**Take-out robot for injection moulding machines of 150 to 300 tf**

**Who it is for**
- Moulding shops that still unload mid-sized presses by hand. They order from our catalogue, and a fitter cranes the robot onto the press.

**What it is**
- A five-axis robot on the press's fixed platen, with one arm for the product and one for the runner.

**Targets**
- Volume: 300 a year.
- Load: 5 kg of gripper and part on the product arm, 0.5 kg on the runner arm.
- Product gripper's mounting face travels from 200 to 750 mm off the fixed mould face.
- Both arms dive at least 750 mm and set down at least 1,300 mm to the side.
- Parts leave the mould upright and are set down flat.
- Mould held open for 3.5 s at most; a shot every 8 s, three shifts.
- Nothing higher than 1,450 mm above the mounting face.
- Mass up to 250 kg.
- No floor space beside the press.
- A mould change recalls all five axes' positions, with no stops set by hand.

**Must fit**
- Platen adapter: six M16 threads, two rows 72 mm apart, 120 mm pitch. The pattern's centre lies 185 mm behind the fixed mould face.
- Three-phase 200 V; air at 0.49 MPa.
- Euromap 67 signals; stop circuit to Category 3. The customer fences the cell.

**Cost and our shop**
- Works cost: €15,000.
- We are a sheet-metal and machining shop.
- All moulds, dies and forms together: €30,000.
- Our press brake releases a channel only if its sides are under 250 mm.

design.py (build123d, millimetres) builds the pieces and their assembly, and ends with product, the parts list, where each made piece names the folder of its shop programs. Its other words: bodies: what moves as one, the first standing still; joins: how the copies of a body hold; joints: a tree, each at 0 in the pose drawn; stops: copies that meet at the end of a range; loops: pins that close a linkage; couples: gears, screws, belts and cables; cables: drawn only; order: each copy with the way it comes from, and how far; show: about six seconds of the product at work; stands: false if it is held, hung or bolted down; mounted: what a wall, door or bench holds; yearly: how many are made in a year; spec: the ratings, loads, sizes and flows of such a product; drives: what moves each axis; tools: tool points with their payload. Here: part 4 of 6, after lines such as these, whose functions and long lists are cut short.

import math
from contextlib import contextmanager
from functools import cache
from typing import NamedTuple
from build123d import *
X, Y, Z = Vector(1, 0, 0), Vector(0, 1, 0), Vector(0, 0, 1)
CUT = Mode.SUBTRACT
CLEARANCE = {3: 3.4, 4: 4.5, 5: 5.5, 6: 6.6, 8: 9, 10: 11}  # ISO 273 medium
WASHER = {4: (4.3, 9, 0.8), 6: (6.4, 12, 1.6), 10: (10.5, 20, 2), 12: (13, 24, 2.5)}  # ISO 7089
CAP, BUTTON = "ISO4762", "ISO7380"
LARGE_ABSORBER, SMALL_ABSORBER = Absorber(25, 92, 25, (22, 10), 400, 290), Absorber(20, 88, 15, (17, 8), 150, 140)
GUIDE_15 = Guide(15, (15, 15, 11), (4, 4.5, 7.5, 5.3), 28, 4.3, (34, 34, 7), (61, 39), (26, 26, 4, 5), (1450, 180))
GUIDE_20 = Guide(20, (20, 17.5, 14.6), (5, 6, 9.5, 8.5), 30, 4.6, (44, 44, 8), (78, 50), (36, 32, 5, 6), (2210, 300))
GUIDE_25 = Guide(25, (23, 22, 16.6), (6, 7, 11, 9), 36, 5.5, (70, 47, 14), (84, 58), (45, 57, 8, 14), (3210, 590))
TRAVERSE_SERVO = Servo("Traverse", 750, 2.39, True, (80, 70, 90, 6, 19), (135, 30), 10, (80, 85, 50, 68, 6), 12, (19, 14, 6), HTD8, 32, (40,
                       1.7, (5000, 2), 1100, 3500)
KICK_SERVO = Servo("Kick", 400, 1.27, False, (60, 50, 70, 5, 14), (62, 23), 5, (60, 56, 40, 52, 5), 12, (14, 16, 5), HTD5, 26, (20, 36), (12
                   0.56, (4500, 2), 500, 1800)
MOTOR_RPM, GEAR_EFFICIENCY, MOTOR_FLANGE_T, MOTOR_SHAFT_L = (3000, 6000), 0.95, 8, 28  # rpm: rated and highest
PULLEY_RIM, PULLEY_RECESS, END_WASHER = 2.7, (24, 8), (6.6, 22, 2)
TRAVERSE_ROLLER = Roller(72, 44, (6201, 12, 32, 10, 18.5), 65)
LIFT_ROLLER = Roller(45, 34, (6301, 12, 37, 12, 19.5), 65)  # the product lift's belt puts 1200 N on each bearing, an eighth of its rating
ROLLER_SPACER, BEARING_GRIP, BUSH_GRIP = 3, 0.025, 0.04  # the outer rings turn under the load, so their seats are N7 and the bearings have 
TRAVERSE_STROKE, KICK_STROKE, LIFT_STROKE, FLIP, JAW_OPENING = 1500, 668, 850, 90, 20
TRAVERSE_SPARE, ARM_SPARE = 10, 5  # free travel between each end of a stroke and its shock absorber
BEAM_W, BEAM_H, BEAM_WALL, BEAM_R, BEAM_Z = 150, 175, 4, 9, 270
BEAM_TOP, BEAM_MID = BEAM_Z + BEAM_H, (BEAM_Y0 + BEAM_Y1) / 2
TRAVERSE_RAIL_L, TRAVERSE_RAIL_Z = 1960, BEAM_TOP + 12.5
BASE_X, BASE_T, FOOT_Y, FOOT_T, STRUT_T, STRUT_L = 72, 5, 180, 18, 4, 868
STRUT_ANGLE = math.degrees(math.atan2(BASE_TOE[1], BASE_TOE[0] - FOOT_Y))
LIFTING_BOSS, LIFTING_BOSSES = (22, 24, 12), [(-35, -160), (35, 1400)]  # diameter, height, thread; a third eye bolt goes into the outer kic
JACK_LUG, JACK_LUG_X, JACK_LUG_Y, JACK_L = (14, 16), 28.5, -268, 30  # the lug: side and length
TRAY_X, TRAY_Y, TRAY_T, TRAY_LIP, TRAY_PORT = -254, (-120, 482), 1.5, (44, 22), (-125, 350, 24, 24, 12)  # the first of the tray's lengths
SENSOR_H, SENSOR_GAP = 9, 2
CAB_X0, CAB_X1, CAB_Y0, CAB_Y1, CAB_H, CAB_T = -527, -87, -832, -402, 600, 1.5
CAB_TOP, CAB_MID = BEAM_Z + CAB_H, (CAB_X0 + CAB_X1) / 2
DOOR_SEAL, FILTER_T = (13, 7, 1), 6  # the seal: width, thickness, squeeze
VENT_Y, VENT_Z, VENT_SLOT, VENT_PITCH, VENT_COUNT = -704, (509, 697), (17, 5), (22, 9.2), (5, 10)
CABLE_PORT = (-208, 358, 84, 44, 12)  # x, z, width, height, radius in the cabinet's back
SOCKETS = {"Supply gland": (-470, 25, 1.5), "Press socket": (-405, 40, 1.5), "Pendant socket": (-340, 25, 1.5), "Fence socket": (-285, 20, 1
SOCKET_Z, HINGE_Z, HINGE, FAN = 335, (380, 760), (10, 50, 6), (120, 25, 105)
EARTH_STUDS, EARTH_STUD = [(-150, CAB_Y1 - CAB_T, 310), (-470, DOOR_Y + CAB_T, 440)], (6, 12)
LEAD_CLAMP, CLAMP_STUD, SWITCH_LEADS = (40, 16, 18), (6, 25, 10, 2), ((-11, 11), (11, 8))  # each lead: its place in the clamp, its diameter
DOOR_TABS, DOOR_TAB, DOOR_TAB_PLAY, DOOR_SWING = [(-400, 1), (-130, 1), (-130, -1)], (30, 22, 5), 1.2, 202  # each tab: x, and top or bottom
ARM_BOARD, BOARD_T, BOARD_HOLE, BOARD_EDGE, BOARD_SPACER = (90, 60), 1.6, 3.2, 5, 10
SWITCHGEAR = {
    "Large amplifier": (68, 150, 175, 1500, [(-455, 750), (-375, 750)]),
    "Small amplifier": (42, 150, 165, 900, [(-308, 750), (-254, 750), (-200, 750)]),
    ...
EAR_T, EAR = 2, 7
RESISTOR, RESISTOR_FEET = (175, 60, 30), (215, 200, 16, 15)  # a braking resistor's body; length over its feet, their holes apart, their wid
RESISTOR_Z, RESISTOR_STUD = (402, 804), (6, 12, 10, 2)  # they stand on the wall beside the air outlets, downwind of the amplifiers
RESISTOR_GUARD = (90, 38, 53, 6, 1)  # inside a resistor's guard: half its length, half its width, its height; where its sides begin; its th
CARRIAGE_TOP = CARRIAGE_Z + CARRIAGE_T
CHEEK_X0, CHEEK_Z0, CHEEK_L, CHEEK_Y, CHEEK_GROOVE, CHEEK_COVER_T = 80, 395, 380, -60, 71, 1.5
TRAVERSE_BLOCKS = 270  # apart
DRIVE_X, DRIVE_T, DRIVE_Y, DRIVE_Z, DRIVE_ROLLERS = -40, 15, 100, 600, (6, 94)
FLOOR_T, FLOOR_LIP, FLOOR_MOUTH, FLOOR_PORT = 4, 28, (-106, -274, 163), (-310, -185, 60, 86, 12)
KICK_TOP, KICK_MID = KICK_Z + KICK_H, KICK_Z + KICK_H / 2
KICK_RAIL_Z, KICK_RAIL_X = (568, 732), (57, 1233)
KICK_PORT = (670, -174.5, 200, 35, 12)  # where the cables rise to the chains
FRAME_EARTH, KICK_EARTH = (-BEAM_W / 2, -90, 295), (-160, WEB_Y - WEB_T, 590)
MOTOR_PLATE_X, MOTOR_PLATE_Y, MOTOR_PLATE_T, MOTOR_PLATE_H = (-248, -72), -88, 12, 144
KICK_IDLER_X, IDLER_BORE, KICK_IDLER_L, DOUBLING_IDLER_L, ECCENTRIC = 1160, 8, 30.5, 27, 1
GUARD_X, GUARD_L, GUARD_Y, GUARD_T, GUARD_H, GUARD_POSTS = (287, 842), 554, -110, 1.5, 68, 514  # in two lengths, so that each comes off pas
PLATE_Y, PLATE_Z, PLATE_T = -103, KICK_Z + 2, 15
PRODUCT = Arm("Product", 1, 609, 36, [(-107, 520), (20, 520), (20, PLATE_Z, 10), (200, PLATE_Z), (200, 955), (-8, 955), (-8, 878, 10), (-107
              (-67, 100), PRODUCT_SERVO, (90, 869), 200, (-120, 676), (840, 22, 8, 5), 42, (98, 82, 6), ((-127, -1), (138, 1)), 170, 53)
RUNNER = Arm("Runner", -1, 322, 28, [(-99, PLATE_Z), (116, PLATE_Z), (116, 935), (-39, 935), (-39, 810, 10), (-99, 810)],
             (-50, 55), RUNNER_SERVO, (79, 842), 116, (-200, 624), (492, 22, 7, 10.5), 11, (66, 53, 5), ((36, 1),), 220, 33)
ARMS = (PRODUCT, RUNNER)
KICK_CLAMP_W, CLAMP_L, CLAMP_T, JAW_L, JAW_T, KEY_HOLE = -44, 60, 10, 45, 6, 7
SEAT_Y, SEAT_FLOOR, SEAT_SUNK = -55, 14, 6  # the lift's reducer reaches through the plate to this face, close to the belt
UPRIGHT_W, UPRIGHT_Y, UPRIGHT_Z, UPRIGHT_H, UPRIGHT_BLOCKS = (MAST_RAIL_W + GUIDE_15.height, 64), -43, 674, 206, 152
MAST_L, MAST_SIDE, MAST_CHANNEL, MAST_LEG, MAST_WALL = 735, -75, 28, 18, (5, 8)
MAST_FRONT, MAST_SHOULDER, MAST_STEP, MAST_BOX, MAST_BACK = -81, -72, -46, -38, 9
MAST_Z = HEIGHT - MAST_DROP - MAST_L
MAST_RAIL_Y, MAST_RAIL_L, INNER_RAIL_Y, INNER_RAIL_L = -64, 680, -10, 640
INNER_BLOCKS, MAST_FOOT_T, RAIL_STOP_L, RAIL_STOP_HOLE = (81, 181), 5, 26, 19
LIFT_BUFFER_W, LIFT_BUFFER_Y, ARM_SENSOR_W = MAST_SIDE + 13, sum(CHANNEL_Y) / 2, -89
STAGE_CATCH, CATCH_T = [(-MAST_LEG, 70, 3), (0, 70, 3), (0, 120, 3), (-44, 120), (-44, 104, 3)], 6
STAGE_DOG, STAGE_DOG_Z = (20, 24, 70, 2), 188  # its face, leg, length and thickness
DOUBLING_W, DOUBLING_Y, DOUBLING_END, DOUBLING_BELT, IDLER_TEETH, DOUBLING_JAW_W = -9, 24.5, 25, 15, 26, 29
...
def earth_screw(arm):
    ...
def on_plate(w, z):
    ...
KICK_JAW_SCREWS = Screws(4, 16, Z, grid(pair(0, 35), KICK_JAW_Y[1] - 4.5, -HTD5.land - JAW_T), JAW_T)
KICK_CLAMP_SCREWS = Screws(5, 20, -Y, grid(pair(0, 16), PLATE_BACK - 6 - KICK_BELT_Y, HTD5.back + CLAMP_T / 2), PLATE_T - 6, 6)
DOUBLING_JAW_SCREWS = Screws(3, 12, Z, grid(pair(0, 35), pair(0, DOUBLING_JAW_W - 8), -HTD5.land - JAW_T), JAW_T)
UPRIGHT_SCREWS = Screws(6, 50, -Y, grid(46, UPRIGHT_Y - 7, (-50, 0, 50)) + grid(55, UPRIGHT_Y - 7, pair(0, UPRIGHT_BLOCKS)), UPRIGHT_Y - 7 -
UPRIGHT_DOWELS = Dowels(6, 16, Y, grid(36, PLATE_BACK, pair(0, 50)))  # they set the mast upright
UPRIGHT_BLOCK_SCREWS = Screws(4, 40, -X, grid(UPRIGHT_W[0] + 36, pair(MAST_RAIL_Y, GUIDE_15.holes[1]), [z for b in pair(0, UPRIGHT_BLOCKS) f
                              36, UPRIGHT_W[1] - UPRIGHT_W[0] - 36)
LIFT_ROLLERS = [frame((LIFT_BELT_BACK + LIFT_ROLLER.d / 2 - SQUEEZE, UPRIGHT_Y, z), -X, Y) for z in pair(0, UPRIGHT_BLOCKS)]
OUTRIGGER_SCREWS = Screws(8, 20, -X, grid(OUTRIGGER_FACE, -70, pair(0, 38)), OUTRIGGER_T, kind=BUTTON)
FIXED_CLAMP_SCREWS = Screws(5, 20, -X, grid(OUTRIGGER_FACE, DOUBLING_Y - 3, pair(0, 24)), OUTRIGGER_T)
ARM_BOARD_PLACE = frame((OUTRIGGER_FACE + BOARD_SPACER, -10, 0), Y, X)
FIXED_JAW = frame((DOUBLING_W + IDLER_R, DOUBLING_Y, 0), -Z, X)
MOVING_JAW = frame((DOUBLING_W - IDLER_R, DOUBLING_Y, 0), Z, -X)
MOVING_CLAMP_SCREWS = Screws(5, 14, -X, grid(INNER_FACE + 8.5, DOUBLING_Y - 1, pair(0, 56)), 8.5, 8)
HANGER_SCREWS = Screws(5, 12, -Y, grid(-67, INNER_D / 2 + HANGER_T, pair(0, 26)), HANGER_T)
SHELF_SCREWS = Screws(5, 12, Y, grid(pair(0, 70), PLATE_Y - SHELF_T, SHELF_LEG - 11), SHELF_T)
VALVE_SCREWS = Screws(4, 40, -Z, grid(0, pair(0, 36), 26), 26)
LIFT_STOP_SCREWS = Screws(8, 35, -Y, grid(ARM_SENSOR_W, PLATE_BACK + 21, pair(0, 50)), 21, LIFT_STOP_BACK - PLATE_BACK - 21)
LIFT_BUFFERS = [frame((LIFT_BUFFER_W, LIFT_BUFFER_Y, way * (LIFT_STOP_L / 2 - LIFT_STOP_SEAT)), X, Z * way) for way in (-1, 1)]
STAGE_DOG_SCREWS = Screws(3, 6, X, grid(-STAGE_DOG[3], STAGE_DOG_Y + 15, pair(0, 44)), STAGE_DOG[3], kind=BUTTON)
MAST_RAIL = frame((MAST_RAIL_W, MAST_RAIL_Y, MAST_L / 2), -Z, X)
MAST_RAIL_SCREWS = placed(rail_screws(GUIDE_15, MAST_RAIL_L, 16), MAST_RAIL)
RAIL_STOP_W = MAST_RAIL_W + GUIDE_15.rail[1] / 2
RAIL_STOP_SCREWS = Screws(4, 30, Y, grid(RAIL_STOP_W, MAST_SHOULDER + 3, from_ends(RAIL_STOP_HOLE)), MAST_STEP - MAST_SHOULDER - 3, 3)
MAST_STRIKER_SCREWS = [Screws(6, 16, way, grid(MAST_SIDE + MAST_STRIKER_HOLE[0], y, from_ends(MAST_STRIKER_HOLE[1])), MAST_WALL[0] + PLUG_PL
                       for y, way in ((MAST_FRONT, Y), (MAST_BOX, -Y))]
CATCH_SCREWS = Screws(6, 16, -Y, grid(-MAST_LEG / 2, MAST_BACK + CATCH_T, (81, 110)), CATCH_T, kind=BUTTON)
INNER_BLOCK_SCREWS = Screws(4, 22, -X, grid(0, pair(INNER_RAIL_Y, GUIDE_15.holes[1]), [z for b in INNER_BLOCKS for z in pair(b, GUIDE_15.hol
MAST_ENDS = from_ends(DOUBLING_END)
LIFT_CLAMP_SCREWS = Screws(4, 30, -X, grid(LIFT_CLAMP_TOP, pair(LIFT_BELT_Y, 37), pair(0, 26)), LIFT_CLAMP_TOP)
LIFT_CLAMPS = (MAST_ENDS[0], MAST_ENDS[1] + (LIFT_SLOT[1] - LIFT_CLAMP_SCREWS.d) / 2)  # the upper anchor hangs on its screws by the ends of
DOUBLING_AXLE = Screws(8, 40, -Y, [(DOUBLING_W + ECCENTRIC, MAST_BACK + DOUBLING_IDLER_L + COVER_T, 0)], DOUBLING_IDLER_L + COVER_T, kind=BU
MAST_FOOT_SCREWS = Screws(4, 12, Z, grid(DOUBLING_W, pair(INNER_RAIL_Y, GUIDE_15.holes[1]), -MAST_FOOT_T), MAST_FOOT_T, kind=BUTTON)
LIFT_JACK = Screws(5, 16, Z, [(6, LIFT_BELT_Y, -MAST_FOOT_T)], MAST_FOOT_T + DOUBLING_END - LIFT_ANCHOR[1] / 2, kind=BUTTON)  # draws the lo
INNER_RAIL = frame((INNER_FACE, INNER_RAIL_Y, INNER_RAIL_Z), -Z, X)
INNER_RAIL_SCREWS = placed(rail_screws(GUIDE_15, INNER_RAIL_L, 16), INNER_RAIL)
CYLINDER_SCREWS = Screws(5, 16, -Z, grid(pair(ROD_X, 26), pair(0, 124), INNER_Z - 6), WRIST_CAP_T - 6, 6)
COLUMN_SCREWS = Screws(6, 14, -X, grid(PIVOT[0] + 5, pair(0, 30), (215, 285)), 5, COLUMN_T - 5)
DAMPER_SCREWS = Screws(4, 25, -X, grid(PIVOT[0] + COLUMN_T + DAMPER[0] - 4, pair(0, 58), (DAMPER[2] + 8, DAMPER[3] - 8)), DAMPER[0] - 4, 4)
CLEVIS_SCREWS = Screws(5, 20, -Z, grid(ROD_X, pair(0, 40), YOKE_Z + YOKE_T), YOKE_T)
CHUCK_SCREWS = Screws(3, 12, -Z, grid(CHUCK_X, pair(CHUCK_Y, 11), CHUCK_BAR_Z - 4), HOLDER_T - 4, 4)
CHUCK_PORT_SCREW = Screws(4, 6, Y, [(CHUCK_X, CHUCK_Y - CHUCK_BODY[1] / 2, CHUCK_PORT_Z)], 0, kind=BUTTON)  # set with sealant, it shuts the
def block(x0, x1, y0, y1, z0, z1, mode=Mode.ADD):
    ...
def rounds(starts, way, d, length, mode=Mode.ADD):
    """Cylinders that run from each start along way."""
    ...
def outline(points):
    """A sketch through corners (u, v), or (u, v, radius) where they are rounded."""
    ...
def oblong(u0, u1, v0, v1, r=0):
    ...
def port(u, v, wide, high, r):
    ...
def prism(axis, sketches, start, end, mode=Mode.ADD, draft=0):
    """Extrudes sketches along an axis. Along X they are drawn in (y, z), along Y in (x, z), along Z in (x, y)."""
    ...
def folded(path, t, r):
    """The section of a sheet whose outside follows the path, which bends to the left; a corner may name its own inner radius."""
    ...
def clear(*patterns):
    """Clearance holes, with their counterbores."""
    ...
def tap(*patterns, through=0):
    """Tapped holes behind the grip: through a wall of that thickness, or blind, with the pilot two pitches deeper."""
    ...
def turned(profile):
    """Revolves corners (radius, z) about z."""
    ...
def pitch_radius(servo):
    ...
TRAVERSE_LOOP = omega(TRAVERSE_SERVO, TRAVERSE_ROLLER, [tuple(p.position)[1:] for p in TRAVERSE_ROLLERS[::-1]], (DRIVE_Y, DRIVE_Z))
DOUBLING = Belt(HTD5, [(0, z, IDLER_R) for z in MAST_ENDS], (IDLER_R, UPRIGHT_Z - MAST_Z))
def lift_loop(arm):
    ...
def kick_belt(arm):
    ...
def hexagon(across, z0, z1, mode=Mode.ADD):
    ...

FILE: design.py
# ================================================================ electrics and air

def make_switchgear(name):
    wide, high, deep, *_ = SWITCHGEAR[name]
    with BuildPart() as unit:
        prism(Z, oblong(*pair(0, wide), *pair(0, high), 2), 0, deep - 8)
        prism(Z, oblong(*pair(0, 14), *pair(0, high + 4 * EAR), 3), 0, EAR_T)
        for end in (-1, 1):
            block(*pair(0, wide - 8), end * (high / 2 - 3), end * (high / 2 - 19), deep - 8, deep)  # plug-in terminals
        if "amplifier" in name:
            for k in range(int(wide // 16)):
                block(*pair(wide / 2 - 4 - 5 * k, 2.5), *pair(0, high), 6, deep / 2, CUT)
        clear(ear_screws(high))
    return unit.part


def make_resistor():
    (long, wide, high), (over, apart, foot, rise) = RESISTOR, RESISTOR_FEET
    with BuildPart() as resistor:
        prism(X, oblong(*pair(0, wide), rise, rise + high, 3), *pair(0, long))
        for end in (-1, 1):
            block(end * (long / 2 - EAR_T), end * long / 2, *pair(0, foot), 0, rise)
            block(end * long / 2, end * over / 2, *pair(0, foot), 0, EAR_T)
        rounds(grid(pair(0, apart), 0, 0), Z, CLEARANCE[RESISTOR_STUD[0]], EAR_T, CUT)
    return resistor.part


def make_resistor_guard():
    """Keeps hands off a hot resistor; its lugs lie under the resistor's nuts, and a notch slips over the lead."""
    (long, wide, high, low, t), (over, apart, foot, _) = RESISTOR_GUARD, RESISTOR_FEET
    corner, columns = 2 * t + 0.2, [VENT_PITCH[0] * k for k in range(-3, 4)]
    with BuildPart() as guard:
        prism(Y, folded([(-over / 2, EAR_T), (-long, EAR_T), (-long, high), (long, high), (long, EAR_T), (over / 2, EAR_T)], t, t), *pair(0, 2 * (wide + t - corner)))
        prism(X, folded([(wide + t, low), (wide + t, high + t), (-wide - t, high + t), (-wide - t, low)], t, t), *pair(0, 2 * (long + t - corner)))
        for side in (-1, 1):
            block(-over / 2, over / 2, side * foot / 2, side * (wide + t), 0, low, CUT)  # leaves the lugs as wide as the resistor's feet
        rounds(grid(pair(0, apart), 0, EAR_T), Z, CLEARANCE[RESISTOR_STUD[0]], t, CUT)
        prism(X, oblong(*pair(-RESISTOR[1] / 3, 10), 0, foot + RESISTOR[2] / 2 + 5, 5), -over / 2, 0, CUT)
        prism(Z, [port(x, VENT_PITCH[1] * k, *VENT_SLOT, 0) for x in columns for k in range(-3, 4)], high, high + t, CUT)
        prism(Y, [port(x, z, *VENT_SLOT, 0) for x in columns for z in (15, 24, 33, 42)], -wide - t, wide + t, CUT)
    return guard.part


def make_fan():
    side, deep, _ = FAN
    with BuildPart() as fan:
        prism(Z, oblong(*pair(0, side), *pair(0, side), 6), 0, deep)
        rounds([(0, 0, 0)], Z, side - 5, deep, CUT)
        rounds([(0, 0, 0)], Z, 42, deep - 2)
        with Locations((0, 0, 1.5)), PolarLocations(side / 4 + 8, 4):
            Box(side / 2 - 18, 5, 3)
        with Locations((0, 0, deep / 2 + 1)), PolarLocations(36, 7), Locations(Rot(35, 0, 0)):
            Box(38, 26, 1.5)
        tap(placed(FAN_SCREWS._replace(heads=FAN_SCREWS.heads[:4]), FANS[0].inverse()))
    return fan.part


SWITCH_NECK = (22, 12, 1.5)


def make_switch_plate():
    with BuildPart() as plate:
        prism(Z, oblong(*pair(0, 80), *pair(0, 80), 5), 0, 6)
        turned([(0, -SWITCH_NECK[1]), (SWITCH_NECK[0] / 2, -SWITCH_NECK[1]), (SWITCH_NECK[0] / 2, 0), (33, 0), (33, 12, 2), (0, 12)])
        rounds([(0, 0, 12)], -Z, 8.1, 20, CUT)
        rounds([(0, 0, -4)], -Z, 12.1, 4.1, CUT)
    return plate.part


def make_switch_handle():
    with BuildPart() as handle:
        turned([(0, -8), (6, -8), (6, -4.1), (4, -4.1), (4, 12.1), (27, 12.1), (27, 17, 2), (0, 17)])
        prism(Z, outline([(-7, -30, 6), (7, -30, 6), (4, 32, 3.5), (-4, 32, 3.5)]), 12.1, 32)
    return handle.part


def make_switch_body():
    with BuildPart() as body:
        prism(Z, oblong(*pair(0, 54), *pair(0, 64), 3), -CAB_T - 66, -CAB_T)
        rounds([(0, 0, 0)], -Z, SWITCH_NECK[0], SWITCH_NECK[1] + 3, CUT)
    return body.part


def make_hinge_half(upper):
    """One half of a bullet hinge; its weld lug points along y, to the door if it is the upper one."""
    (d, long, pin), up = HINGE, 1 if upper else -1
    with BuildPart() as half:
        turned([(0, 0), (d / 2, 0), (d / 2, up * (long / 2 - 4)), (1.5, up * long / 2), (0, up * long / 2)])
        block(0, d / 2, 0, -up * d * 0.7, 0, up * (long / 2 - 4))
        rounds([(0, 0, 0)], Z, pin + 0.1 * upper, 17 + upper, CUT if upper else Mode.ADD)
    return half.part


def make_socket(name):
    _, thread, _ = SOCKETS[name]
    with BuildPart() as socket:
        turned([(thread / 2 - 5, -10), (thread / 2, -10), (thread / 2, 0), (thread / 2 + 1, 6), (thread / 2 + 1, 26, 2), (thread / 2 - 5, 26)])
        hexagon(thread + 5, 0, 6)
        rounds([(0, 0, -10)], Z, thread - 10, 36 if "gland" in name else 6, CUT)
        if "gland" not in name:
            rounds([(0, 0, -4)], Z, thread - 10, 20)
    return socket.part


def make_grommet(wide, high, r, t):
    """An edge trim round a port in a sheet that lies from z = 0 to t."""
    def rim(grow):
        return port(0, 0, wide + 2 * grow, high + 2 * grow, r + grow)
    with BuildPart() as grommet:
        prism(Z, rim(2.5), -1, t + 1)
        prism(Z, rim(3), 0, t, CUT)
        prism(Z, rim(0), 0, t)
        prism(Z, rim(-1), -1, t + 1, CUT)
    return grommet.part


def make_cable_entry():
    """A split frame whose rubber inserts seal and grip each lead."""
    x, z, wide, high, r = CABLE_PORT
    with BuildPart() as entry:
        add(make_grommet(wide, high, r, CAB_T))
        prism(Z, port(0, 0, wide, high, r), -1, 12)
        for lead in CABLES:
            for (_, a, _), (_, b, _) in zip(lead["through"], lead["through"][1:]):
                if a[1] < CAB_Y1 < b[1] and abs(a[0] - x) < wide / 2:
                    rounds([(a[0] - x, a[2] - PLATEN_Z - z, -1)], Z, lead["d"], 13, CUT)
    return entry.part


def make_notch_trim():
    end, _, high, r = HOSE_NOTCH_AT
    with BuildPart() as trim:
        add(make_grommet(2 * (end - COVER_W0), high, r, COVER_T))
        block(0, end, -high, high, -2, COVER_T + 2, Mode.INTERSECT)
    return trim.part


def make_cover_plug():
    _, _, long, wide, r = COVER_PORT
    with BuildPart() as blind:
        add(make_grommet(long, wide, r, COVER_T))
        prism(Z, port(0, 0, long, wide, r), -4, COVER_T)
    return blind.part


def make_door_seal():
    (wide, t, squeeze), inside = DOOR_SEAL, (CAB_X0 + CAB_T, CAB_X1 - CAB_T, BEAM_Z + CAB_T, CAB_TOP - CAB_T)
    faces = CAB_Y0 + squeeze - t, CAB_Y0 + squeeze
    with BuildPart() as seal:
        prism(Y, oblong(*inside), *faces)
        prism(Y, oblong(*[edge + wide * way for edge, way in zip(inside, (1, -1, 1, -1))], 3), *faces, CUT)
        for x, up in DOOR_TABS:
            block(*pair(x, DOOR_TAB[0] + 1), *faces, *pair(BEAM_Z + CAB_H / 2 + up * CAB_H / 2, 2 * (DOOR_SCREW.grip + DOOR_TAB[2]) + 0.4), CUT)
    return seal.part


def make_filter(screwed):
    """A frame round a mat."""
    side, _, apart = FAN
    with BuildPart() as tray:
        prism(Z, oblong(*pair(0, side), *pair(0, side), 6), 0, FILTER_T)
        prism(Z, [port(u, v, 34, 29, 2) for u in (-36, 0, 36) for v in (-31, 0, 31)], 0, FILTER_T, CUT)
        if screwed:
            rounds(grid(pair(0, apart), pair(0, apart), 0), Z, CLEARANCE[FAN_SCREWS.d], FILTER_T, CUT)
    return tray.part


AIR_MODULE, REGULATOR_OUTLETS = 42, (22, 34)


def make_regulator():
    with BuildPart() as unit:
        prism(Z, oblong(*pair(0, 80), -39, 17, 3), 0, 3)
        block(*pair(0, AIR_MODULE), *pair(0, 40), 3, 50)
        rounds([(0, -20, 28)], -Y, 38, 76)
        rounds([(0, -96, 28)], -Y, 12, 12)
        rounds([(0, 20, 28)], Y, 30, 34)
        rounds([(0, 0, 50)], Z, 36, 14)
        clear(REGULATOR_SCREWS)
    return unit.part


def make_shut_off_valve():
    with BuildPart() as valve:
        block(*pair(AIR_MODULE, AIR_MODULE), *pair(0, 40), 3, 50)
        rounds([(AIR_MODULE, 20, 28)], Y, 32, 10)
        block(*pair(AIR_MODULE, 36), 30, 44, *pair(28, 8))
        rounds([(AIR_MODULE + 10, 37, 20)], Z, 7, 16, CUT)  # for a padlock
        rounds([(1.5 * AIR_MODULE, 0, 28)], X, 17, 16)  # the inlet, G1/4
    return valve.part


def make_dump_valve():
    with BuildPart() as valve:
        block(*pair(-AIR_MODULE, AIR_MODULE), *pair(0, 40), 3, 50)
        for x in pair(-AIR_MODULE, 20):
            block(*pair(x, 16), 20, 50, 14, 42)  # a solenoid for each channel
        rounds([(-AIR_MODULE - 10, -20, 32)], -Y, 16, 30)  # the silencer
        rounds([(-1.5 * AIR_MODULE, 10, z) for z in REGULATOR_OUTLETS], -X, 11, 14)
    return valve.part


def make_valve(fittings):
    """A flat valve or ejector: solenoid plug and air inlet above, outlets below."""
    with BuildPart() as unit:
        block(*pair(0, 22), *pair(0, 48), 0, VALVE_SCREWS.grip)
        block(*pair(0, 16), 24, 34, 1, 11)
        rounds([(0, 24, 18)], Y, 11, 10)
        rounds([(x, -24, z) for x, z in fittings], -Y, 9, 10)
        clear(VALVE_SCREWS)
    return unit.part


FLIP_PORTS, SINGLE_PORT = [(0, 6), (-5, 19), (5, 19)], [(0, 19)]  # the flip's valve also passes the supply on to the ejector


def make_sensor():
    with BuildPart() as sensor:
        prism(Z, oblong(-6, 6, -17, 16, 1), 0, SENSOR_SCREWS.grip)
        prism(Z, oblong(-6, 6, 4, 16, 1), 0, SENSOR_H)
        clear(SENSOR_SCREWS)
    return sensor.part


CYLINDER_FOOT = CYLINDER_TOP - CYLINDER_L
PISTON_Z = CYLINDER_FOOT + 12
ELBOWS = [Vector(ELBOW_X, y, z) for y, z in zip(ELBOWS_Y, (PISTON_Z + 2 * CRANK + PISTON_T + 8, PISTON_Z + 8, CYLINDER_TOP - 25))]  # both air ports, and the switches' plug


def make_cylinder():
    rods = pair(0, 2 * RODS_Y)
    with BuildPart() as body:
        prism(Z, oblong(WRIST_X, PIVOT[0], -WRIST_Y, WRIST_Y, 3), CYLINDER_FOOT, CYLINDER_TOP)
        for y in pair(0, 44):
            block(WRIST_X, WRIST_X + 4, *pair(y, 4), CYLINDER_FOOT, CYLINDER_TOP, CUT)  # slots of the reed switches
        for mouth, d in zip(ELBOWS, (8, 8, 6)):
            rounds([mouth], -Z, d, 12)
            rounds([mouth - Z * 8], -X, d - 2, ELBOW_X - PIVOT[0] + 1)
        rounds(grid(ROD_X, rods, PISTON_Z), Z, BORE, PISTON_T + 2 * CRANK, CUT)
        rounds(grid(ROD_X, rods, CYLINDER_FOOT), Z, ROD + 0.06, PISTON_Z - CYLINDER_FOOT, CUT)
        tap(CYLINDER_SCREWS, COLUMN_SCREWS)
    return body.part


def make_cylinder_rods():
    rods = pair(0, 2 * RODS_Y)
    with BuildPart() as moving:
        prism(Z, oblong(*pair(ROD_X, 26), *pair(0, 2 * RODS_Y + 22), 4), YOKE_Z, YOKE_Z + YOKE_T)
        rounds(grid(ROD_X, rods, YOKE_Z), Z, ROD, PISTON_Z - YOKE_Z)
        rounds(grid(ROD_X, rods, PISTON_Z), Z, BORE - 0.06, PISTON_T)
        clear(CLEVIS_SCREWS)
    return moving.part


def make_damper():
    deep, wide, bottom, top = DAMPER
    with BuildPart() as damper:
        prism(X, oblong(*pair(0, wide), bottom, top, 4), PIVOT[0] + COLUMN_T, PIVOT[0] + COLUMN_T + deep)
        clear(DAMPER_SCREWS)
    return damper.part


def make_cup():
    r, neck, head, tip, lip = CUP_D / 2, 0.48 * STEM[4], 0.48 * STEM_HEAD[0], STEM[5], STEM[5] - STEM_HEAD[1]
    with BuildPart() as cup:
        turned([(neck, 0), (11, 0), (12, 5), (r - 3, 6), (r, 8, 2), (r, CUP_H), (r - 1.5, CUP_H), (r - 6, tip + 4), (2, tip + 2), (2, tip), (head, tip), (head, lip), (neck, lip)])
    return cup.part


def make_barb():
    d, long, high = BARB
    with BuildPart() as barb:
        turned([(0.6, -long), (d / 2, -long), (d / 2, 0), (2.2, 0), (2.2, 2.5), (1.3, 2.5), (1.3, high - 3), (1.7, high - 3), (1.2, high), (0.6, high)])
    return barb.part


def make_manifold():
    d, long, across, high = MANIFOLD
    with BuildPart() as manifold:
        turned([(0, -long), (d / 2, -long), (d / 2, 0), (across / 2, 0), (across / 2, high, 2), (0, high)])
    return manifold.part


def make_earth_stud():
    d, long = EARTH_STUD
    with BuildPart() as earth:
        turned([(0, 0), (d, 0), (d, 2), (d / 2, 2), (d / 2, long), (0, long)])
    return earth.part


def make_weld_stud(size):
    d, long, collar, high = size
    with BuildPart() as bolt:
        turned([(0, 0), (collar / 2, 0), (collar / 2, high), (d / 2, high), (d / 2, long), (0, long)])
    return bolt.part


def make_lead_clamp():
    wide, long, high = LEAD_CLAMP
    with BuildPart() as clamp:
        prism(Y, oblong(*pair(0, wide), 0, high, 2), *pair(0, long))
        rounds([(0, 0, 0)], Z, CLEARANCE[CLAMP_STUD[0]], high, CUT)
        rounds([(0, 0, 0)], Z, CLAMP_STUD[2] + 0.5, CLAMP_STUD[3] + 0.5, CUT)
        for x, d in SWITCH_LEADS:
            rounds([(x, -long / 2, high / 2)], Y, d, long, CUT)
    return clamp.part


def gripping_face(side):
    """Five teeth at the tip of a jaw, from the tip upward."""
    return [(CHUCK_Y + side * (0.1 + 1.5 * (k % 2)), CHUCK_TIP + 2.5 * k) for k in range(10)]


def cross_cuts():
    """They part the teeth into points, which bite across the sprue as well as along it."""
    for x in (-4, 0, 4):
        block(*pair(CHUCK_X + x, 1.5), *pair(CHUCK_Y, 3.2), CHUCK_TIP, CHUCK_TIP + 22.5, CUT)


def finger(side, root):
    """A slim finger from its root's corners down to the wider, toothed pad."""
    (wide, long), back = CHUCK_PAD, CHUCK_Y + side * CHUCK_NECK[1] / 2
    teeth = gripping_face(side)
    heel = [(teeth[-1][0], CHUCK_TIP + long), (back, CHUCK_TIP + long)]
    prism(X, outline([heel[0], *root, heel[1]]), *pair(CHUCK_X, CHUCK_NECK[0]))
    prism(X, outline([*teeth, *heel, (back - side * 2, CHUCK_TIP)]), *pair(CHUCK_X, wide))
    cross_cuts()


def make_chuck():
    (wide, deep), (off, z) = CHUCK_NECK, JAW_PIVOT
    with BuildPart() as body:
        prism(Z, port(CHUCK_X, CHUCK_Y, *CHUCK_BODY, 2), CHUCK_STEP, CHUCK_TOP)
        block(*pair(CHUCK_X, wide), *pair(CHUCK_Y, deep), z - 6, CHUCK_STEP)
        block(*pair(CHUCK_X, JAW_TONGUE + 0.2), CHUCK_Y - 3, CHUCK_Y + deep, z - 6, JAW_Z, CUT)
        finger(-1, [(CHUCK_Y - 3, z - 6), (CHUCK_Y - deep / 2, z - 6)])
        rounds([(CHUCK_X - wide / 2, CHUCK_Y + off, z)], X, 4, wide)
        tap(CHUCK_SCREWS, CHUCK_PORT_SCREW)
    return body.part


def make_chuck_jaw():
    (wide, deep), (off, z) = CHUCK_NECK, JAW_PIVOT
    eye = deep / 2 - off
    with BuildPart() as jaw:
        finger(1, [(CHUCK_Y + off + side * eye, z + eye, eye - 0.5) for side in (-1, 1)])
        for side in (-1, 1):
            block(CHUCK_X + side * JAW_TONGUE / 2, CHUCK_X + side * wide, *pair(CHUCK_Y, 2 * deep), z - 9, JAW_Z, CUT)
        rounds([(CHUCK_X - wide / 2, CHUCK_Y + off, z)], X, 4.06, wide, CUT)
    return jaw.part


# ================================================================ where every copy stands, and the order of assembly

PLACES, BODIES, ORDER, JOINS, JOINTS, COUPLES, LOOPS, DRIVES, STOPS, SCREW_SIZES = {}, {"frame": []}, [[]], [], [], [], [], [], [], {}
HERE, ON_PLATEN = Location(), Pos(0, 0, PLATEN_Z)


def spot(at):
    return [round(v, 3) for v in Vector(at) + Z * PLATEN_Z]


def book(name, places, body):
    """Notes where copies of a piece stand and what they move with; gives their names."""
    names = []
    for place in places if isinstance(places, list) else [places]:
        PLACES.setdefault(name, []).append(ON_PLATEN * place)
        names.append(f"{name}-{len(PLACES[name])}")
    BODIES.setdefault(body, []).extend(names)
    return names


def step(names, way, travel=80, **more):
    """way: the side that they come from, a list of moves outward, or a word for what is laid in place."""
    how = {"in_place": way} if isinstance(way, str) else {"path": [list(move) for move in way]} if isinstance(way, list) else {"from": list(way), "travel": travel}
    ORDER[-1].append({"put": list(names), **(how | more if ORDER[-1] else {})})
    return names


def put(name, places, body, way, travel=80):
    return step(book(name, places, body), way, travel)


@contextmanager
def group(name, way, travel=80, **more):
    """What is built on the bench, and then fitted as one."""
    ORDER.append([])
    yield
    steps = ORDER.pop()
    ORDER[-1].append({"group": name, "steps": steps})
    step([f"@{name}"], way, travel, **more)


def facing(points, way):
    return [Location(Plane(at, z_dir=way)) for at in points]


def axis_of(place):
    return Plane(place).z_dir


def fasten(screws, body, way=None, travel=None):
    name = f"{'Cap' if screws.kind == CAP else 'Button'} screw M{screws.d}x{screws.length}"
    SCREW_SIZES[name] = (screws.kind, screws.d, screws.length)
    return put(name, facing(screws.heads, -screws.way), body, way or -screws.way, travel or screws.length + screws.sunk + 10)


def behind(screws):
    return facing([Vector(h) + screws.way * screws.grip for h in screws.heads], screws.way)


def nuts(screws, body, way=None):
    return put(f"Nyloc nut M{screws.d}", behind(screws), body, way or screws.way, screws.length)


def rows(screws, axis):
    """The pattern in rows across an axis; the row that lies deepest along it comes first."""
    return [screws._replace(heads=[h for h in screws.heads if h[axis] == at]) for at in sorted({h[axis] for h in screws.heads}, reverse=True)]


def grommet(name, place, body):
    put(f"{name} grommet", place, body, -axis_of(place))


def spacers(name, screws, body, start, way=None):
    return put(name, facing([Vector(h) + screws.way * start for h in screws.heads], screws.way), body, way or -screws.way)


def join(how, one, *others):
    JOINS.extend([one, other, how] for other in others)


def joint(name, kind, on, at, axis, limits=None, **more):
    JOINTS.append({"name": name, "type": kind, "on": on, "moves": name, "at": spot(at), "axis": list(axis), **({"range": list(limits)} if limits else {}), **more})


def couple(follows, drive, between, **how):
    COUPLES.append({"follows": follows, "drive": drive, "between": between, **how})


def stop(name, at, *between):
    STOPS.append({"joint": name, "at": at, "between": list(between)})


def fit_dowels(pins, host, body):
    places = facing([Vector(h) - pins.way * pins.length / 2 for h in pins.heads], pins.way)
    join("press", host, *put(f"Dowel {pins.d}x{pins.length}", places, body, pins.way, pins.length))


def fit_earth(sheet, at, way, body, stud="Earth stud"):
    # A ring lug ends each earth lead, between the stud's bare face and the nut
    join("weld", sheet, *put(stud, facing([at], way), body, way))
    put(f"Nut M{EARTH_STUD[0]}", facing([Vector(at) + way * 2], way), body, way)


def fit_lead_clamp(sheet, place, body):
    way = axis_of(place)
    join("weld", *put("Clamp stud", place, body, way), sheet)
    put("Lead clamp", place, body, way)
    put(f"Nyloc nut M{CLAMP_STUD[0]}", place * Pos(0, 0, LEAD_CLAMP[2]), body, way)


def fit_servo(servo, name, body, place, groove, plate, sunk=0):
    """Reducer, pulley and motor of the axis `name`; gives the pulley's copy."""
    axis, turned_to = axis_of(place), frame(place.position, groove, axis_of(place))
    case, = book(f"{servo.name} reducer", place, body)
    sun, = book(f"{servo.name} reducer input", place, f"{name} rotor")
    carrier, = book(f"{servo.name} reducer output", turned_to, f"{name} pulley")
    step([case, sun, carrier], -axis, pulley_end(servo) + 70)
    fasten(placed(reducer_screws(servo, plate, sunk), place), body)
    pulley, = put(PULLEYS[servo.name], turned_to, f"{name} pulley", axis)
    spacers("End washer", placed(end_screw(servo)._replace(way=Z), place), f"{name} pulley", -END_WASHER[2], axis)
    fasten(placed(end_screw(servo), place), f"{name} pulley")
    motor = book(f"{servo.name} motor", place, body) + book(f"{servo.name} rotor", place, f"{name} rotor")
    step(motor, -axis, MOTOR_SHAFT_L + 20)
    fasten(placed(motor_screws(servo), place), body)
    joint(f"{name} pulley", "hinge", body, place.position, axis)
    joint(f"{name} rotor", "hinge", body, place.position, axis)
    couple(f"{name} rotor", f"{name} pulley", [sun, carrier], ratio=servo.ratio, unit=True)
    force = round(servo.torque * servo.ratio * GEAR_EFFICIENCY / pitch_radius(servo) * 1000)
    rpm, peak = servo.limits
    speed = round(rpm / 60 / servo.ratio * servo.teeth * servo.tooth.pitch)
    DRIVES.append({"joint": name, "by": motor, "rated": force, "peak": peak * force, "speed": speed, "brake": servo.brake})
    return pulley


def fit_rollers(kind, title, name, body, places, way):
    """Two rollers, each on two bearings and a screw; gives their copies."""
    rollers, (number, bore) = [], kind.bearing[:2]
    for k, place in enumerate(places, 1):
        axis, wheel = axis_of(place), f"{name} roller {k}"
        with group(wheel, way):
            rollers += put(title, place * Pos(0, 0, ROLLER_SPACER), wheel, axis)
            put(f"Sleeve {number}", place * Pos(0, 0, ROLLER_SPACER + kind.bearing[3]), body, axis)
            for side, z in ((-1, ROLLER_SPACER), (1, ROLLER_SPACER + kind.width - kind.bearing[3])):
                outer, = book(f"Bearing {number} outer ring", place * Pos(0, 0, z), wheel)
                step([outer, *book(f"Bearing {number} inner ring", place * Pos(0, 0, z), body)], axis * side, 20)
                join("press", rollers[-1], outer)
        for ring_name, z in (("Washer M", 0), ("Shim ", WASHER[bore][2]), ("Spacer ", ROLLER_SPACER + kind.width)):
            put(f"{ring_name}{bore}", place * Pos(0, 0, z), body, way)
        fasten(placed(axle(kind), place), body)
        joint(wheel, "hinge", body, place.position, axis)
    return rollers


def couple_omega(name, servo, pulley, strip, loop, sign):
    """The pulley winds itself along the clamped belt by its teeth."""
    couple(f"{name} pulley", name, [pulley, strip], belt=loop, ratio=round(sign * math.degrees(1 / pitch_radius(servo)), 3))


def fit_idler(title, name, body, at, groove, toward=X):
    wheel, = book(title, frame(at, groove, Y), name)
    step([wheel, *book(f"{title} hub", frame(at, toward, Y), body)], Y)
    joint(name, "hinge", body, at, Y)
    return wheel


def fit_guide(guide, title, rail, screws, fixed, moving, blocks, end, travel):
    """A rail with its screws, and the blocks that are then run on from one end; blocks: their places along it."""
    put(f"{title} rail", rail, fixed, axis_of(rail))
    fasten(screws, fixed)
    along = Plane(rail).x_dir
    names = []
    for body, at in sorted(zip(moving, blocks), key=lambda b: b[1].dot(end)):
        names += put(f"{title} block", Pos(along * (at - rail.position).dot(along)) * rail, body, end, travel)
    return names


def fit_chain(chain, fixed, moving, screws, ways, hanging=False):
    """Brackets and links of an energy chain."""
    frames, turns, name = chain.frames(), chain.turns(), chain.link.name
    first, last = chain_ends(chain, hanging)
    bodies = [fixed] + [f"{chain.name} {k}" for k in range(2, chain.links + 1)]  # the first link is hinged too, but never leaves its bed
    for title, place, body, pattern, way in zip(("fixed end", "moving end"), (first, last), (fixed, moving), screws, ways):
        put(f"{name} {title}", place, body, way)
        fasten(pattern, body)
    for k, body in enumerate(bodies):
        put(f"{name} link", Location(frames[k]), body, "threaded")
        if k:
            joint(body, "hinge", bodies[k - 1], frames[k].origin, chain.way.cross(chain.rise), (round(-turns[k] - 2, 2), round(chain.link.limit - turns[k], 2)), limp=True)
    LOOPS.append({"between": [bodies[-1], moving], "at": spot(frames[-1].origin), "axis": list(chain.way.cross(chain.rise))})


PULLEYS = {"Traverse": "Traverse pulley", "Kick": "Kick pulley", "Product lift": "Lift pulley", "Runner lift": "Runner pulley"}
AIR_UNIT = ("Shut-off valve", "Filter regulator", "Dump valve")


def arm_place(arm, z):
    """For pieces that both arms share: the runner arm has them the other way up."""
    return Pos(arm.x, 0, z) * Rot(0, 90 - 90 * arm.hand, 0)


def lift_servo(arm):
    return frame((arm.x + arm.hand * arm.pulley[0], SEAT_Y, arm.pulley[1]), X * -arm.hand, Y)


def bodies_of(arm):
    return [f"{arm.name.lower()} {part}" for part in ("kick", "lift", "stage")]

def build_frame():
    foot, = put("Base foot", HERE, "frame", Z)
    front, = put("Base front", HERE, "frame", X)
    back, = put("Base back", HERE, "frame", -X)
    bulkhead, = put("Base bulkhead", HERE, "frame", Z, 280)
    strut_place = Pos(0, FOOT_Y, 0) * Rot(STRUT_ANGLE, 0, 0)
    strut, = put("Base strut", strut_place, "frame", -axis_of(strut_place))
    tube, = put("Beam tube", HERE, "frame", Z)
    for side in (front, back):
        join("weld", side, foot, bulkhead, strut, tube)
    for lug in put("Jack lug", [Pos(x, 0, 0) for x in pair(0, 2 * JACK_LUG_X)], "frame", Z):
        join("weld", lug, tube)
    pads = put("Rail pad", BOTH_ENDS, "frame", Z)
    join("weld", tube, *pads, *put("Lifting boss", [Pos(x, y, BEAM_TOP) for x, y in LIFTING_BOSSES], "frame", Z))
    for post in put("Stop post", STOP_POSTS, "frame", Z):
        join("weld", post, tube, pads[0])
    fit_earth(tube, FRAME_EARTH, -X, "frame")
    put("Zone dog", HERE, "frame", Z)
    spacers("Washer M4", ZONE_DOG_SCREWS, "frame", 0)
    fasten(ZONE_DOG_SCREWS, "frame")
    for end in BOTH_ENDS:
        blocks = [Vector(0, y, 0) for y in pair(CHEEK_Y, TRAVERSE_BLOCKS)]
        fit_guide(GUIDE_25, "Traverse", end * TRAVERSE_RAIL, placed(TRAVERSE_RAIL_SCREWS, end), "frame", ["traverse"] * 2, blocks, -Y, 480)
    put("Cabinet bracket", HERE, "frame", -X)
    fasten(BRACKET_BOLTS, "frame")
    for row in rows(BRACKET_BOLTS, 1):
        nuts(row, "frame", [X * 35, Y * -200])
    put("Belt anchor", BOTH_ENDS, "frame", Z)
    put("Traverse belt", HERE, "frame", Z)
    put("Belt clamp", BOTH_ENDS, "frame", Z)
    for end, way in zip(BOTH_ENDS, (Y, -Y)):
        spacers("Washer M6", placed(ANCHOR_SCREWS, end), "frame", 0)
        fasten(placed(ANCHOR_SCREWS, end), "frame")
        for row in rows(ANCHOR_SCREWS, 1):
            nuts(placed(row, end), "frame", [Z * -20, way * -70])
        put("Beam cap", end, "frame", -way)
        fasten(placed(CAP_SCREWS, end), "frame")
    put("Thin nut M6", behind(ANCHOR_JACKS._replace(grip=ANCHOR_JACKS.grip - 3)), "frame", Z)
    fasten(ANCHOR_JACKS, "frame")
    for place in TRAVERSE_BUFFERS:
        put("Buffer", place, "frame", -axis_of(place), LARGE_ABSORBER.length)
    for place in TRAYS:
        put("Chain tray", place, "frame", -X)
        fasten(placed(TRAY_SCREWS, place), "frame")
    grommet("Tray", frame((*TRAY_PORT[:2], TRAY_Z), X, -Z), "frame")
    step([copy for name in AIR_UNIT for copy in book(name, REGULATOR, "frame")], -X)
    fasten(placed(REGULATOR_SCREWS, REGULATOR), "frame")


def build_carriage():
    limits = to_stops((0, TRAVERSE_STROKE), TRAVERSE_SPARE)
    joint("traverse", "slide", "frame", (0, CHEEK_Y, TRAVERSE_RAIL_Z), Y, limits)
    for side, way in zip(BOTH_CHEEKS, (X, -X)):
        put("Cheek", side, "traverse", way)
        fasten(placed(CHEEK_BLOCK_SCREWS, side), "traverse")
    with group("carriage", Z, 120):
        plate, = put("Carriage plate", HERE, "traverse", Z)
        for pins in (FOOT_DOWELS, placed(CHEEK_DOWELS, BOTH_CHEEKS[0])):
            fit_dowels(pins, plate, "traverse")
        spacers("Washer M4", EDGE_SCREW, "traverse", 0)
        fasten(EDGE_SCREW, "traverse")
        put("Sensor", ZONE_SENSOR, "traverse", -Z)
        fasten(placed(SENSOR_SCREWS, ZONE_SENSOR), "traverse")
        put("Hood floor", HERE, "traverse", Z)
        fasten(FLOOR_SCREWS, "traverse")
        grommet("Floor", frame((*FLOOR_PORT[:2], CARRIAGE_TOP), X, Z), "traverse")
        put("Drive bracket", HERE, "traverse", Z, 120)
        fasten(DRIVE_SCREWS, "traverse")
        fit_rollers(TRAVERSE_ROLLER, "Traverse roller", "traverse", "traverse", TRAVERSE_ROLLERS, -Z)
        fit_dowels(STRIKER_DOWELS, plate, "traverse")
        striker, = put("Striker", HERE, "traverse", -Z)
        fasten(STRIKER_SCREWS, "traverse")
    for side, way in zip(BOTH_CHEEKS, (X, -X)):
        fasten(placed(CHEEK_SCREWS, side), "traverse")
        put("Cheek cover", side, "traverse", way)
        for screws in CHEEK_COVER_SCREWS:
            fasten(placed(screws, side), "traverse")
    groove = TRAVERSE_LOOP.groove(2)
    pulley = fit_servo(TRAVERSE_SERVO, "traverse", "traverse", TRAVERSE_DRIVE, (0, groove.X, groove.Y), DRIVE_T, DRIVE_SUNK)
    loop, = put("Traverse belt loop", HERE, "traverse", "wound")
    couple_omega("traverse", TRAVERSE_SERVO, pulley, "Traverse belt-1", loop, 1)
    for k, at in enumerate(limits, 1):
        stop("traverse", at, striker, f"Buffer-{k}")


def build_kick_beam():
    levels = [Pos(0, 0, z) for z in KICK_BELT_Z]
    with group("kick frame", Z):
        channel, = put("Kick channel", HERE, "traverse", Z)
        join("weld", channel, *put("Weld nut", behind(KICK_CHAIN_SCREWS[0]) + behind(KICK_CHAIN_SCREWS[1]), "traverse", -Z))
        web, = put("Kick web", HERE, "traverse", Y)
        foot, = put("Kick foot", HERE, "traverse", -Z)
        tip, = put("Tip plate", HERE, "traverse", X)
        bars = put("Kick bar", [Pos(0, 0, z) for z in KICK_RAIL_Z], "traverse", Y)
        join("weld", web, channel, foot, tip, *bars)
        for lug in put("Kick stop", [Pos(x, 0, 0) for x in KICK_STOP_X], "traverse", Y):
            join("weld", lug, web, bars[1])
        join("weld", channel, foot, tip)
        fit_earth(web, KICK_EARTH, -Y, "traverse")
        put("Idler slide", levels, "traverse", -X, 1500)
        for z in KICK_RAIL_Z:
            level = Pos(0, 0, z)
            moving, places = zip(*[(bodies_of(arm)[0], X * (arm.x + arm.hand * w)) for arm in ARMS for w in arm.blocks])
            fit_guide(GUIDE_20, "Kick", level * KICK_RAIL, placed(KICK_RAIL_SCREWS, level), "traverse", moving, places, X, 1050)
    fasten(ROOT_BOLTS, "traverse")
    fasten(HEEL_BOLTS, "traverse")
    spacers("Motor post", MOTOR_PLATE_SCREWS, "traverse", MOTOR_PLATE_T)
    pulleys = []
    with group("kick drives", Z, 260):
        put("Motor plate", HERE, "traverse", Y)
        for arm in ARMS:
            groove = kick_belt(arm).groove(arm.hand > 0)
            pulleys.append(fit_servo(KICK_SERVO, bodies_of(arm)[0], "traverse", kick_drive(arm), (groove.X, 0, groove.Y), MOTOR_PLATE_T))
    fasten(MOTOR_PLATE_SCREWS, "traverse")
    for row in rows(MOTOR_PLATE_SCREWS, 0):
        nuts(row, "traverse", [Y * -25, X * -200])
    for arm, level, pulley, limits in zip(ARMS, levels, pulleys, (PRODUCT_KICK, RUNNER_KICK)):
        kick, groove = bodies_of(arm)[0], kick_belt(arm).groove(arm.hand < 0)
        spacers("Idler washer", placed(KICK_AXLE, level), "traverse", KICK_IDLER_L)
        idler = fit_idler("Kick idler", f"{kick} idler", "traverse", (KICK_IDLER_X, KICK_IDLER_Y, level.position.Z), (groove.X, 0, groove.Y))
        fasten(placed(KICK_AXLE, level), "traverse")
        fasten(placed(JACK_SCREW, level), "traverse")
        belt, = put(f"{arm.name} kick belt", HERE, "traverse", "wound")
        clamp = kick_clamp(arm, arm.x + arm.hand * KICK_CLAMP_W)
        with group(f"{kick} clamp", Y):
            put("Kick clamp", clamp, kick, Y)
            jaw, = put("Kick jaw", clamp, kick, Z * -arm.hand)
            fasten(placed(KICK_JAW_SCREWS, clamp), kick)
        other = {"runner kick": RUNNER_KICK[0]} if arm is PRODUCT else {"product kick": PRODUCT_KICK[1]}
        joint(kick, "slide", "traverse", (arm.x, PLATE_Y, KICK_MID), X, to_stops(limits), after=other)
        couple(f"{kick} pulley", kick, [pulley, jaw], belt=belt, ratio=round(-arm.hand * math.degrees(1 / IDLER_R), 3))
        couple(f"{kick} idler", f"{kick} pulley", [idler, pulley], belt=belt)
    for place in GUARDS:
        spacers("Guard post", placed(GUARD_SCREWS, place), "traverse", GUARD_T)
        put("Belt guard", place, "traverse", Y)
        fasten(placed(GUARD_SCREWS, place), "traverse")
    put("Kick skin", HERE, "traverse", -Y, 240)
    fasten(SKIN_SCREWS, "traverse")
    grommet("Kick", frame((*KICK_PORT[:2], KICK_TOP), X, -Z), "traverse")
    put("Tip cap", HERE, "traverse", X)
    fasten(TIP_CAP_SCREWS, "traverse", travel=40)
    put("Chain fence", HERE, "traverse", Z)
    fasten(FENCE_SCREWS, "traverse")


def build_telescope(arm):
    """Mast and inner stage with their rails and belts; gives the copies that the lift's couples and stops name."""
    (kick, lift, stage), out = bodies_of(arm), X * arm.hand
    middle, carriage = arm_place(arm, MAST_Z + MAST_L / 2), arm_place(arm, UPRIGHT_Z)
    ends = [arm_place(arm, MAST_Z + z) for z in MAST_ENDS]
    put(f"{arm.name} mast", Pos(arm.x, 0, MAST_Z), lift, Z)
    strikers = [put("Mast striker", frame((arm.x + arm.hand * MAST_SIDE, LIFT_BUFFER_Y, MAST_Z + z), out, inward), lift, -inward)[0] for z, inward in ((0, Z), (MAST_L, -Z))]
    for screws in MAST_STRIKER_SCREWS:
        fasten(on_arm(screws, arm, MAST_Z), lift)
    blocks = [Z * z for z in pair(UPRIGHT_Z, UPRIGHT_BLOCKS)]
    fit_guide(GUIDE_15, "Mast", middle * Pos(0, 0, -MAST_L / 2) * MAST_RAIL, on_arm(MAST_RAIL_SCREWS, arm, MAST_Z), lift, [kick] * 2, blocks, -Z, 400)
    put("Rail stop", [Pos(arm.x + arm.hand * RAIL_STOP_W, 0, MAST_Z + z) * Rot(0, turn, 0) for z, turn in ((0, 0), (MAST_L, 180))], lift, -Y)
    fasten(on_arm(RAIL_STOP_SCREWS, arm, MAST_Z), lift)
    put("Stage catch", frame((arm.x, MAST_BACK + CATCH_T / 2, MAST_Z), out, Z), lift, Y)
    fasten(on_arm(CATCH_SCREWS, arm, MAST_Z), lift)
    idlers = []
    for k, z in enumerate(MAST_ENDS):
        groove = DOUBLING.groove(k)
        idlers.append(fit_idler("Doubling idler", f"{lift} idler {k + 1}", lift, (arm.x + arm.hand * DOUBLING_W, MAST_BACK, MAST_Z + z), (arm.hand * groove.X, 0, groove.Y), out))
    belt, = put("Doubling belt", Pos(arm.x + arm.hand * DOUBLING_W, DOUBLING_Y, MAST_Z) * Rot(0, 0, 90 - 90 * arm.hand), lift, "wound")
    put("Fixed clamp", carriage * FIXED_JAW, kick, out)
    fixed_jaw, = put("Doubling jaw", carriage * FIXED_JAW, kick, [out * -3, Y * 80])
    fasten(placed(DOUBLING_JAW_SCREWS, carriage * FIXED_JAW), kick)
    with group(stage, -out, 120):
        put(f"{arm.name} stage", Pos(arm.x, 0, INNER_Z), stage, Z)
        rail = arm_place(arm, INNER_Z + INNER_RAIL_Z) * Pos(0, 0, -INNER_RAIL_Z) * INNER_RAIL
        fit_guide(GUIDE_15, "Stage", rail, on_arm(INNER_RAIL_SCREWS, arm, INNER_Z), stage, [lift] * 2, [Z * (MAST_Z + z) for z in INNER_BLOCKS], -Z, 320)
        moving = arm_place(arm, INNER_Z + INNER_CLAMP_Z)
        put("Moving clamp", moving * MOVING_JAW, stage, out)
        fasten(placed(MOVING_CLAMP_SCREWS, moving), stage)
        put("Chain hanger", arm_place(arm, INNER_Z + HANGER_Z), stage, Y)
        fasten(on_arm(HANGER_SCREWS, arm, INNER_Z + HANGER_Z), stage)
        put("Stage dog", arm_place(arm, INNER_Z + STAGE_DOG_Z) * Pos(INNER_FACE - arm.inner, 0, 0), stage, -out)
        fasten(on_arm(placed(STAGE_DOG_SCREWS, stage_dog(arm)), arm, INNER_Z), stage)
    fasten(on_arm(INNER_BLOCK_SCREWS, arm, MAST_Z), lift)
    moving_jaw, = put("Doubling jaw", moving * MOVING_JAW, stage, [out * 3, Y * 80])
    fasten(placed(DOUBLING_JAW_SCREWS, moving * MOVING_JAW), stage)
    put("Lift anchor", ends, lift, out)
    strip, = put("Lift belt", middle, lift, out)
    for clamp in [arm_place(arm, MAST_Z + z) for z in LIFT_CLAMPS]:
        put("Lift clamp", clamp, lift, out)
        fasten(placed(LIFT_CLAMP_SCREWS, clamp), lift)
    put("Pulley guard", ends, lift, Y)
    for end in ends:
        fasten(placed(DOUBLING_AXLE, end), lift)
    put("Mast foot", arm_place(arm, MAST_Z - MAST_FOOT_T / 2), lift, -Z)
    fasten(on_arm(MAST_FOOT_SCREWS, arm, MAST_Z), lift)
    fasten(on_arm(LIFT_JACK, arm, MAST_Z), lift)
    joint(lift, "slide", kick, (arm.x, MAST_RAIL_Y, UPRIGHT_Z), Z, to_stops(MAST_RANGE))
    joint(stage, "slide", lift, (arm.x + arm.hand * INNER_FACE, INNER_RAIL_Y, MAST_Z), Z, to_stops(MAST_RANGE))
    couple(stage, lift, [moving_jaw, fixed_jaw], belt=belt, ratio=1)
    couple(f"{lift} idler 1", f"{lift} idler 2", idlers, belt=belt)
    return strikers, strip


def build_arm(arm):
    (kick, lift, stage), out, carriage = bodies_of(arm), X * arm.hand, arm_place(arm, UPRIGHT_Z)

    def on_back(w, z):
        return on_plate(arm.x + arm.hand * w, z)
    holder, seat, blocks, buffers = arm_place(arm, LIFT_STOP_Z), lift_servo(arm), [], []
    with group(f"{arm.name.lower()} plate", Y, 120):
        plate, = put(f"{arm.name} plate", Pos(arm.x, 0, 0), kick, Y)
        fit_dowels(placed(UPRIGHT_DOWELS, carriage), plate, kick)
        for place in [Pos(arm.x, 0, 0) * at for at in buffer_blocks(arm, arm.hand)]:
            blocks += put("Buffer block", place, kick, -Y)
            fasten(placed(BUFFER_BLOCK_SCREWS, place), kick)
            buffers += put("Arm buffer", place * KICK_BUFFER, kick, axis_of(place * KICK_BUFFER), 40)
        put(f"{arm.name} drive seat", seat, kick, Y)
        fasten(placed(seat_screws(arm), seat), kick)
    fasten(on_arm(kick_block_screws(arm), arm), kick)
    fasten(on_arm(placed(KICK_CLAMP_SCREWS, kick_clamp(arm)), arm), kick)
    fasten(on_arm(earth_screw(arm), arm), kick)
    put("Upright", carriage, kick, Y)
    fasten(placed(UPRIGHT_SCREWS, carriage), kick)
    groove = lift_loop(arm).groove(2)
    pulley = fit_servo(arm.servo, lift, kick, seat, (arm.hand * groove.X, 0, groove.Y), SEAT_FLOOR, SEAT_SUNK)
    with group(f"{arm.name.lower()} telescope", Y, 300):
        strikers, strip = build_telescope(arm)
    fasten(placed(UPRIGHT_BLOCK_SCREWS, carriage), kick)
    with group(f"{lift} stop", -out, 40):
        put("Lift stop", holder, kick, Y)
        absorbers = [put("Lift buffer", holder * place, kick, axis_of(holder * place), 40)[0] for place in LIFT_BUFFERS[::arm.hand]]
    fasten(placed(LIFT_STOP_SCREWS, holder), kick)
    sensor = Pos(holder.position) * arm_sensor(arm.hand)
    put("Sensor", sensor, kick, Y)
    fasten(placed(SENSOR_SCREWS, sensor), kick)
    rollers = fit_rollers(LIFT_ROLLER, "Lift roller", lift, kick, [carriage * place for place in LIFT_ROLLERS], out)
    loop, = put(f"{arm.name} belt loop", Pos(arm.x, 0, 0), kick, "wound")
    couple_omega(lift, arm.servo, pulley, strip, loop, -arm.hand)
    for k, wheel in enumerate(rollers, 1):  # they only idle on the belt's back, and carry no drive
        couple(f"{lift} roller {k}", lift, [wheel, strip], friction=True, ratio=round(arm.hand * math.degrees(2 / LIFT_ROLLER.d), 3))
    for at, striker, absorber in zip(to_stops(MAST_RANGE)[::-1], strikers, absorbers):
        stop(lift, at, striker, absorber)
    put("Outrigger", carriage, kick, out)
    fasten(placed(OUTRIGGER_SCREWS, carriage), kick)
    fasten(placed(FIXED_CLAMP_SCREWS, carriage), kick)
    for name, at in [("Flip valve", VALVE_AT), ("Ejector", EJECTOR_AT)] if arm is PRODUCT else [("Chuck valve", VALVE_AT)]:
        put(name, on_back(*at), kick, Y)
        fasten(placed(VALVE_SCREWS, on_back(*at)), kick)
    screws = placed(board_screws(ARM_BOARD), carriage * ARM_BOARD_PLACE)
    spacers("Board spacer", screws, kick, BOARD_T)
    put("Arm board", carriage * ARM_BOARD_PLACE, kick, out)
    fasten(screws, kick)
    shelf = Pos(arm.x + arm.hand * arm.shelf, 0, shelf_top(arm))
    put("Chain shelf", shelf, kick, -Y)
    fasten(placed(SHELF_SCREWS, shelf), kick)
    return blocks, buffers


def build_arms():
    (runner_block,), (runner_buffer,) = build_arm(RUNNER)
    _, (inner, outer) = build_arm(PRODUCT)
    (runner_in, runner_out), (product_in, product_out) = to_stops(RUNNER_KICK), to_stops(PRODUCT_KICK)
    stop("runner kick", runner_in, runner_buffer, "Kick stop-1")
    stop("runner kick", runner_out, runner_block, inner)
    stop("product kick", product_in, inner, runner_block)
    stop("product kick", product_out, outer, "Kick stop-2")


def fit_pin(name, at, body, grip, groove, clip):
    put(name, frame(at, X, Y), body, Y, 100)
    put(clip, [frame(Vector(at) + Y * side * (grip / 2 + 0.025), -X, Y * side) for side in (-1, 1)], body, X, 30)


HUB = Vector(TOOL_FACE + TOOL_WEB_T, 0, TOOL_HUB_Z)
SEATS = [frame((TOOL_FACE + TOOL_T, y, z), (HUB - Vector(HUB.X, y, z)).cross(X), X) for y, z in CUPS]  # each stem's port faces the hub


def fit_bushes(name, seat, at, face, body):
    for side in (-1, 1):
        join("press", seat, *put(name, frame((at[0], side * face, at[1]), X, Y * -side), body, Y * side))
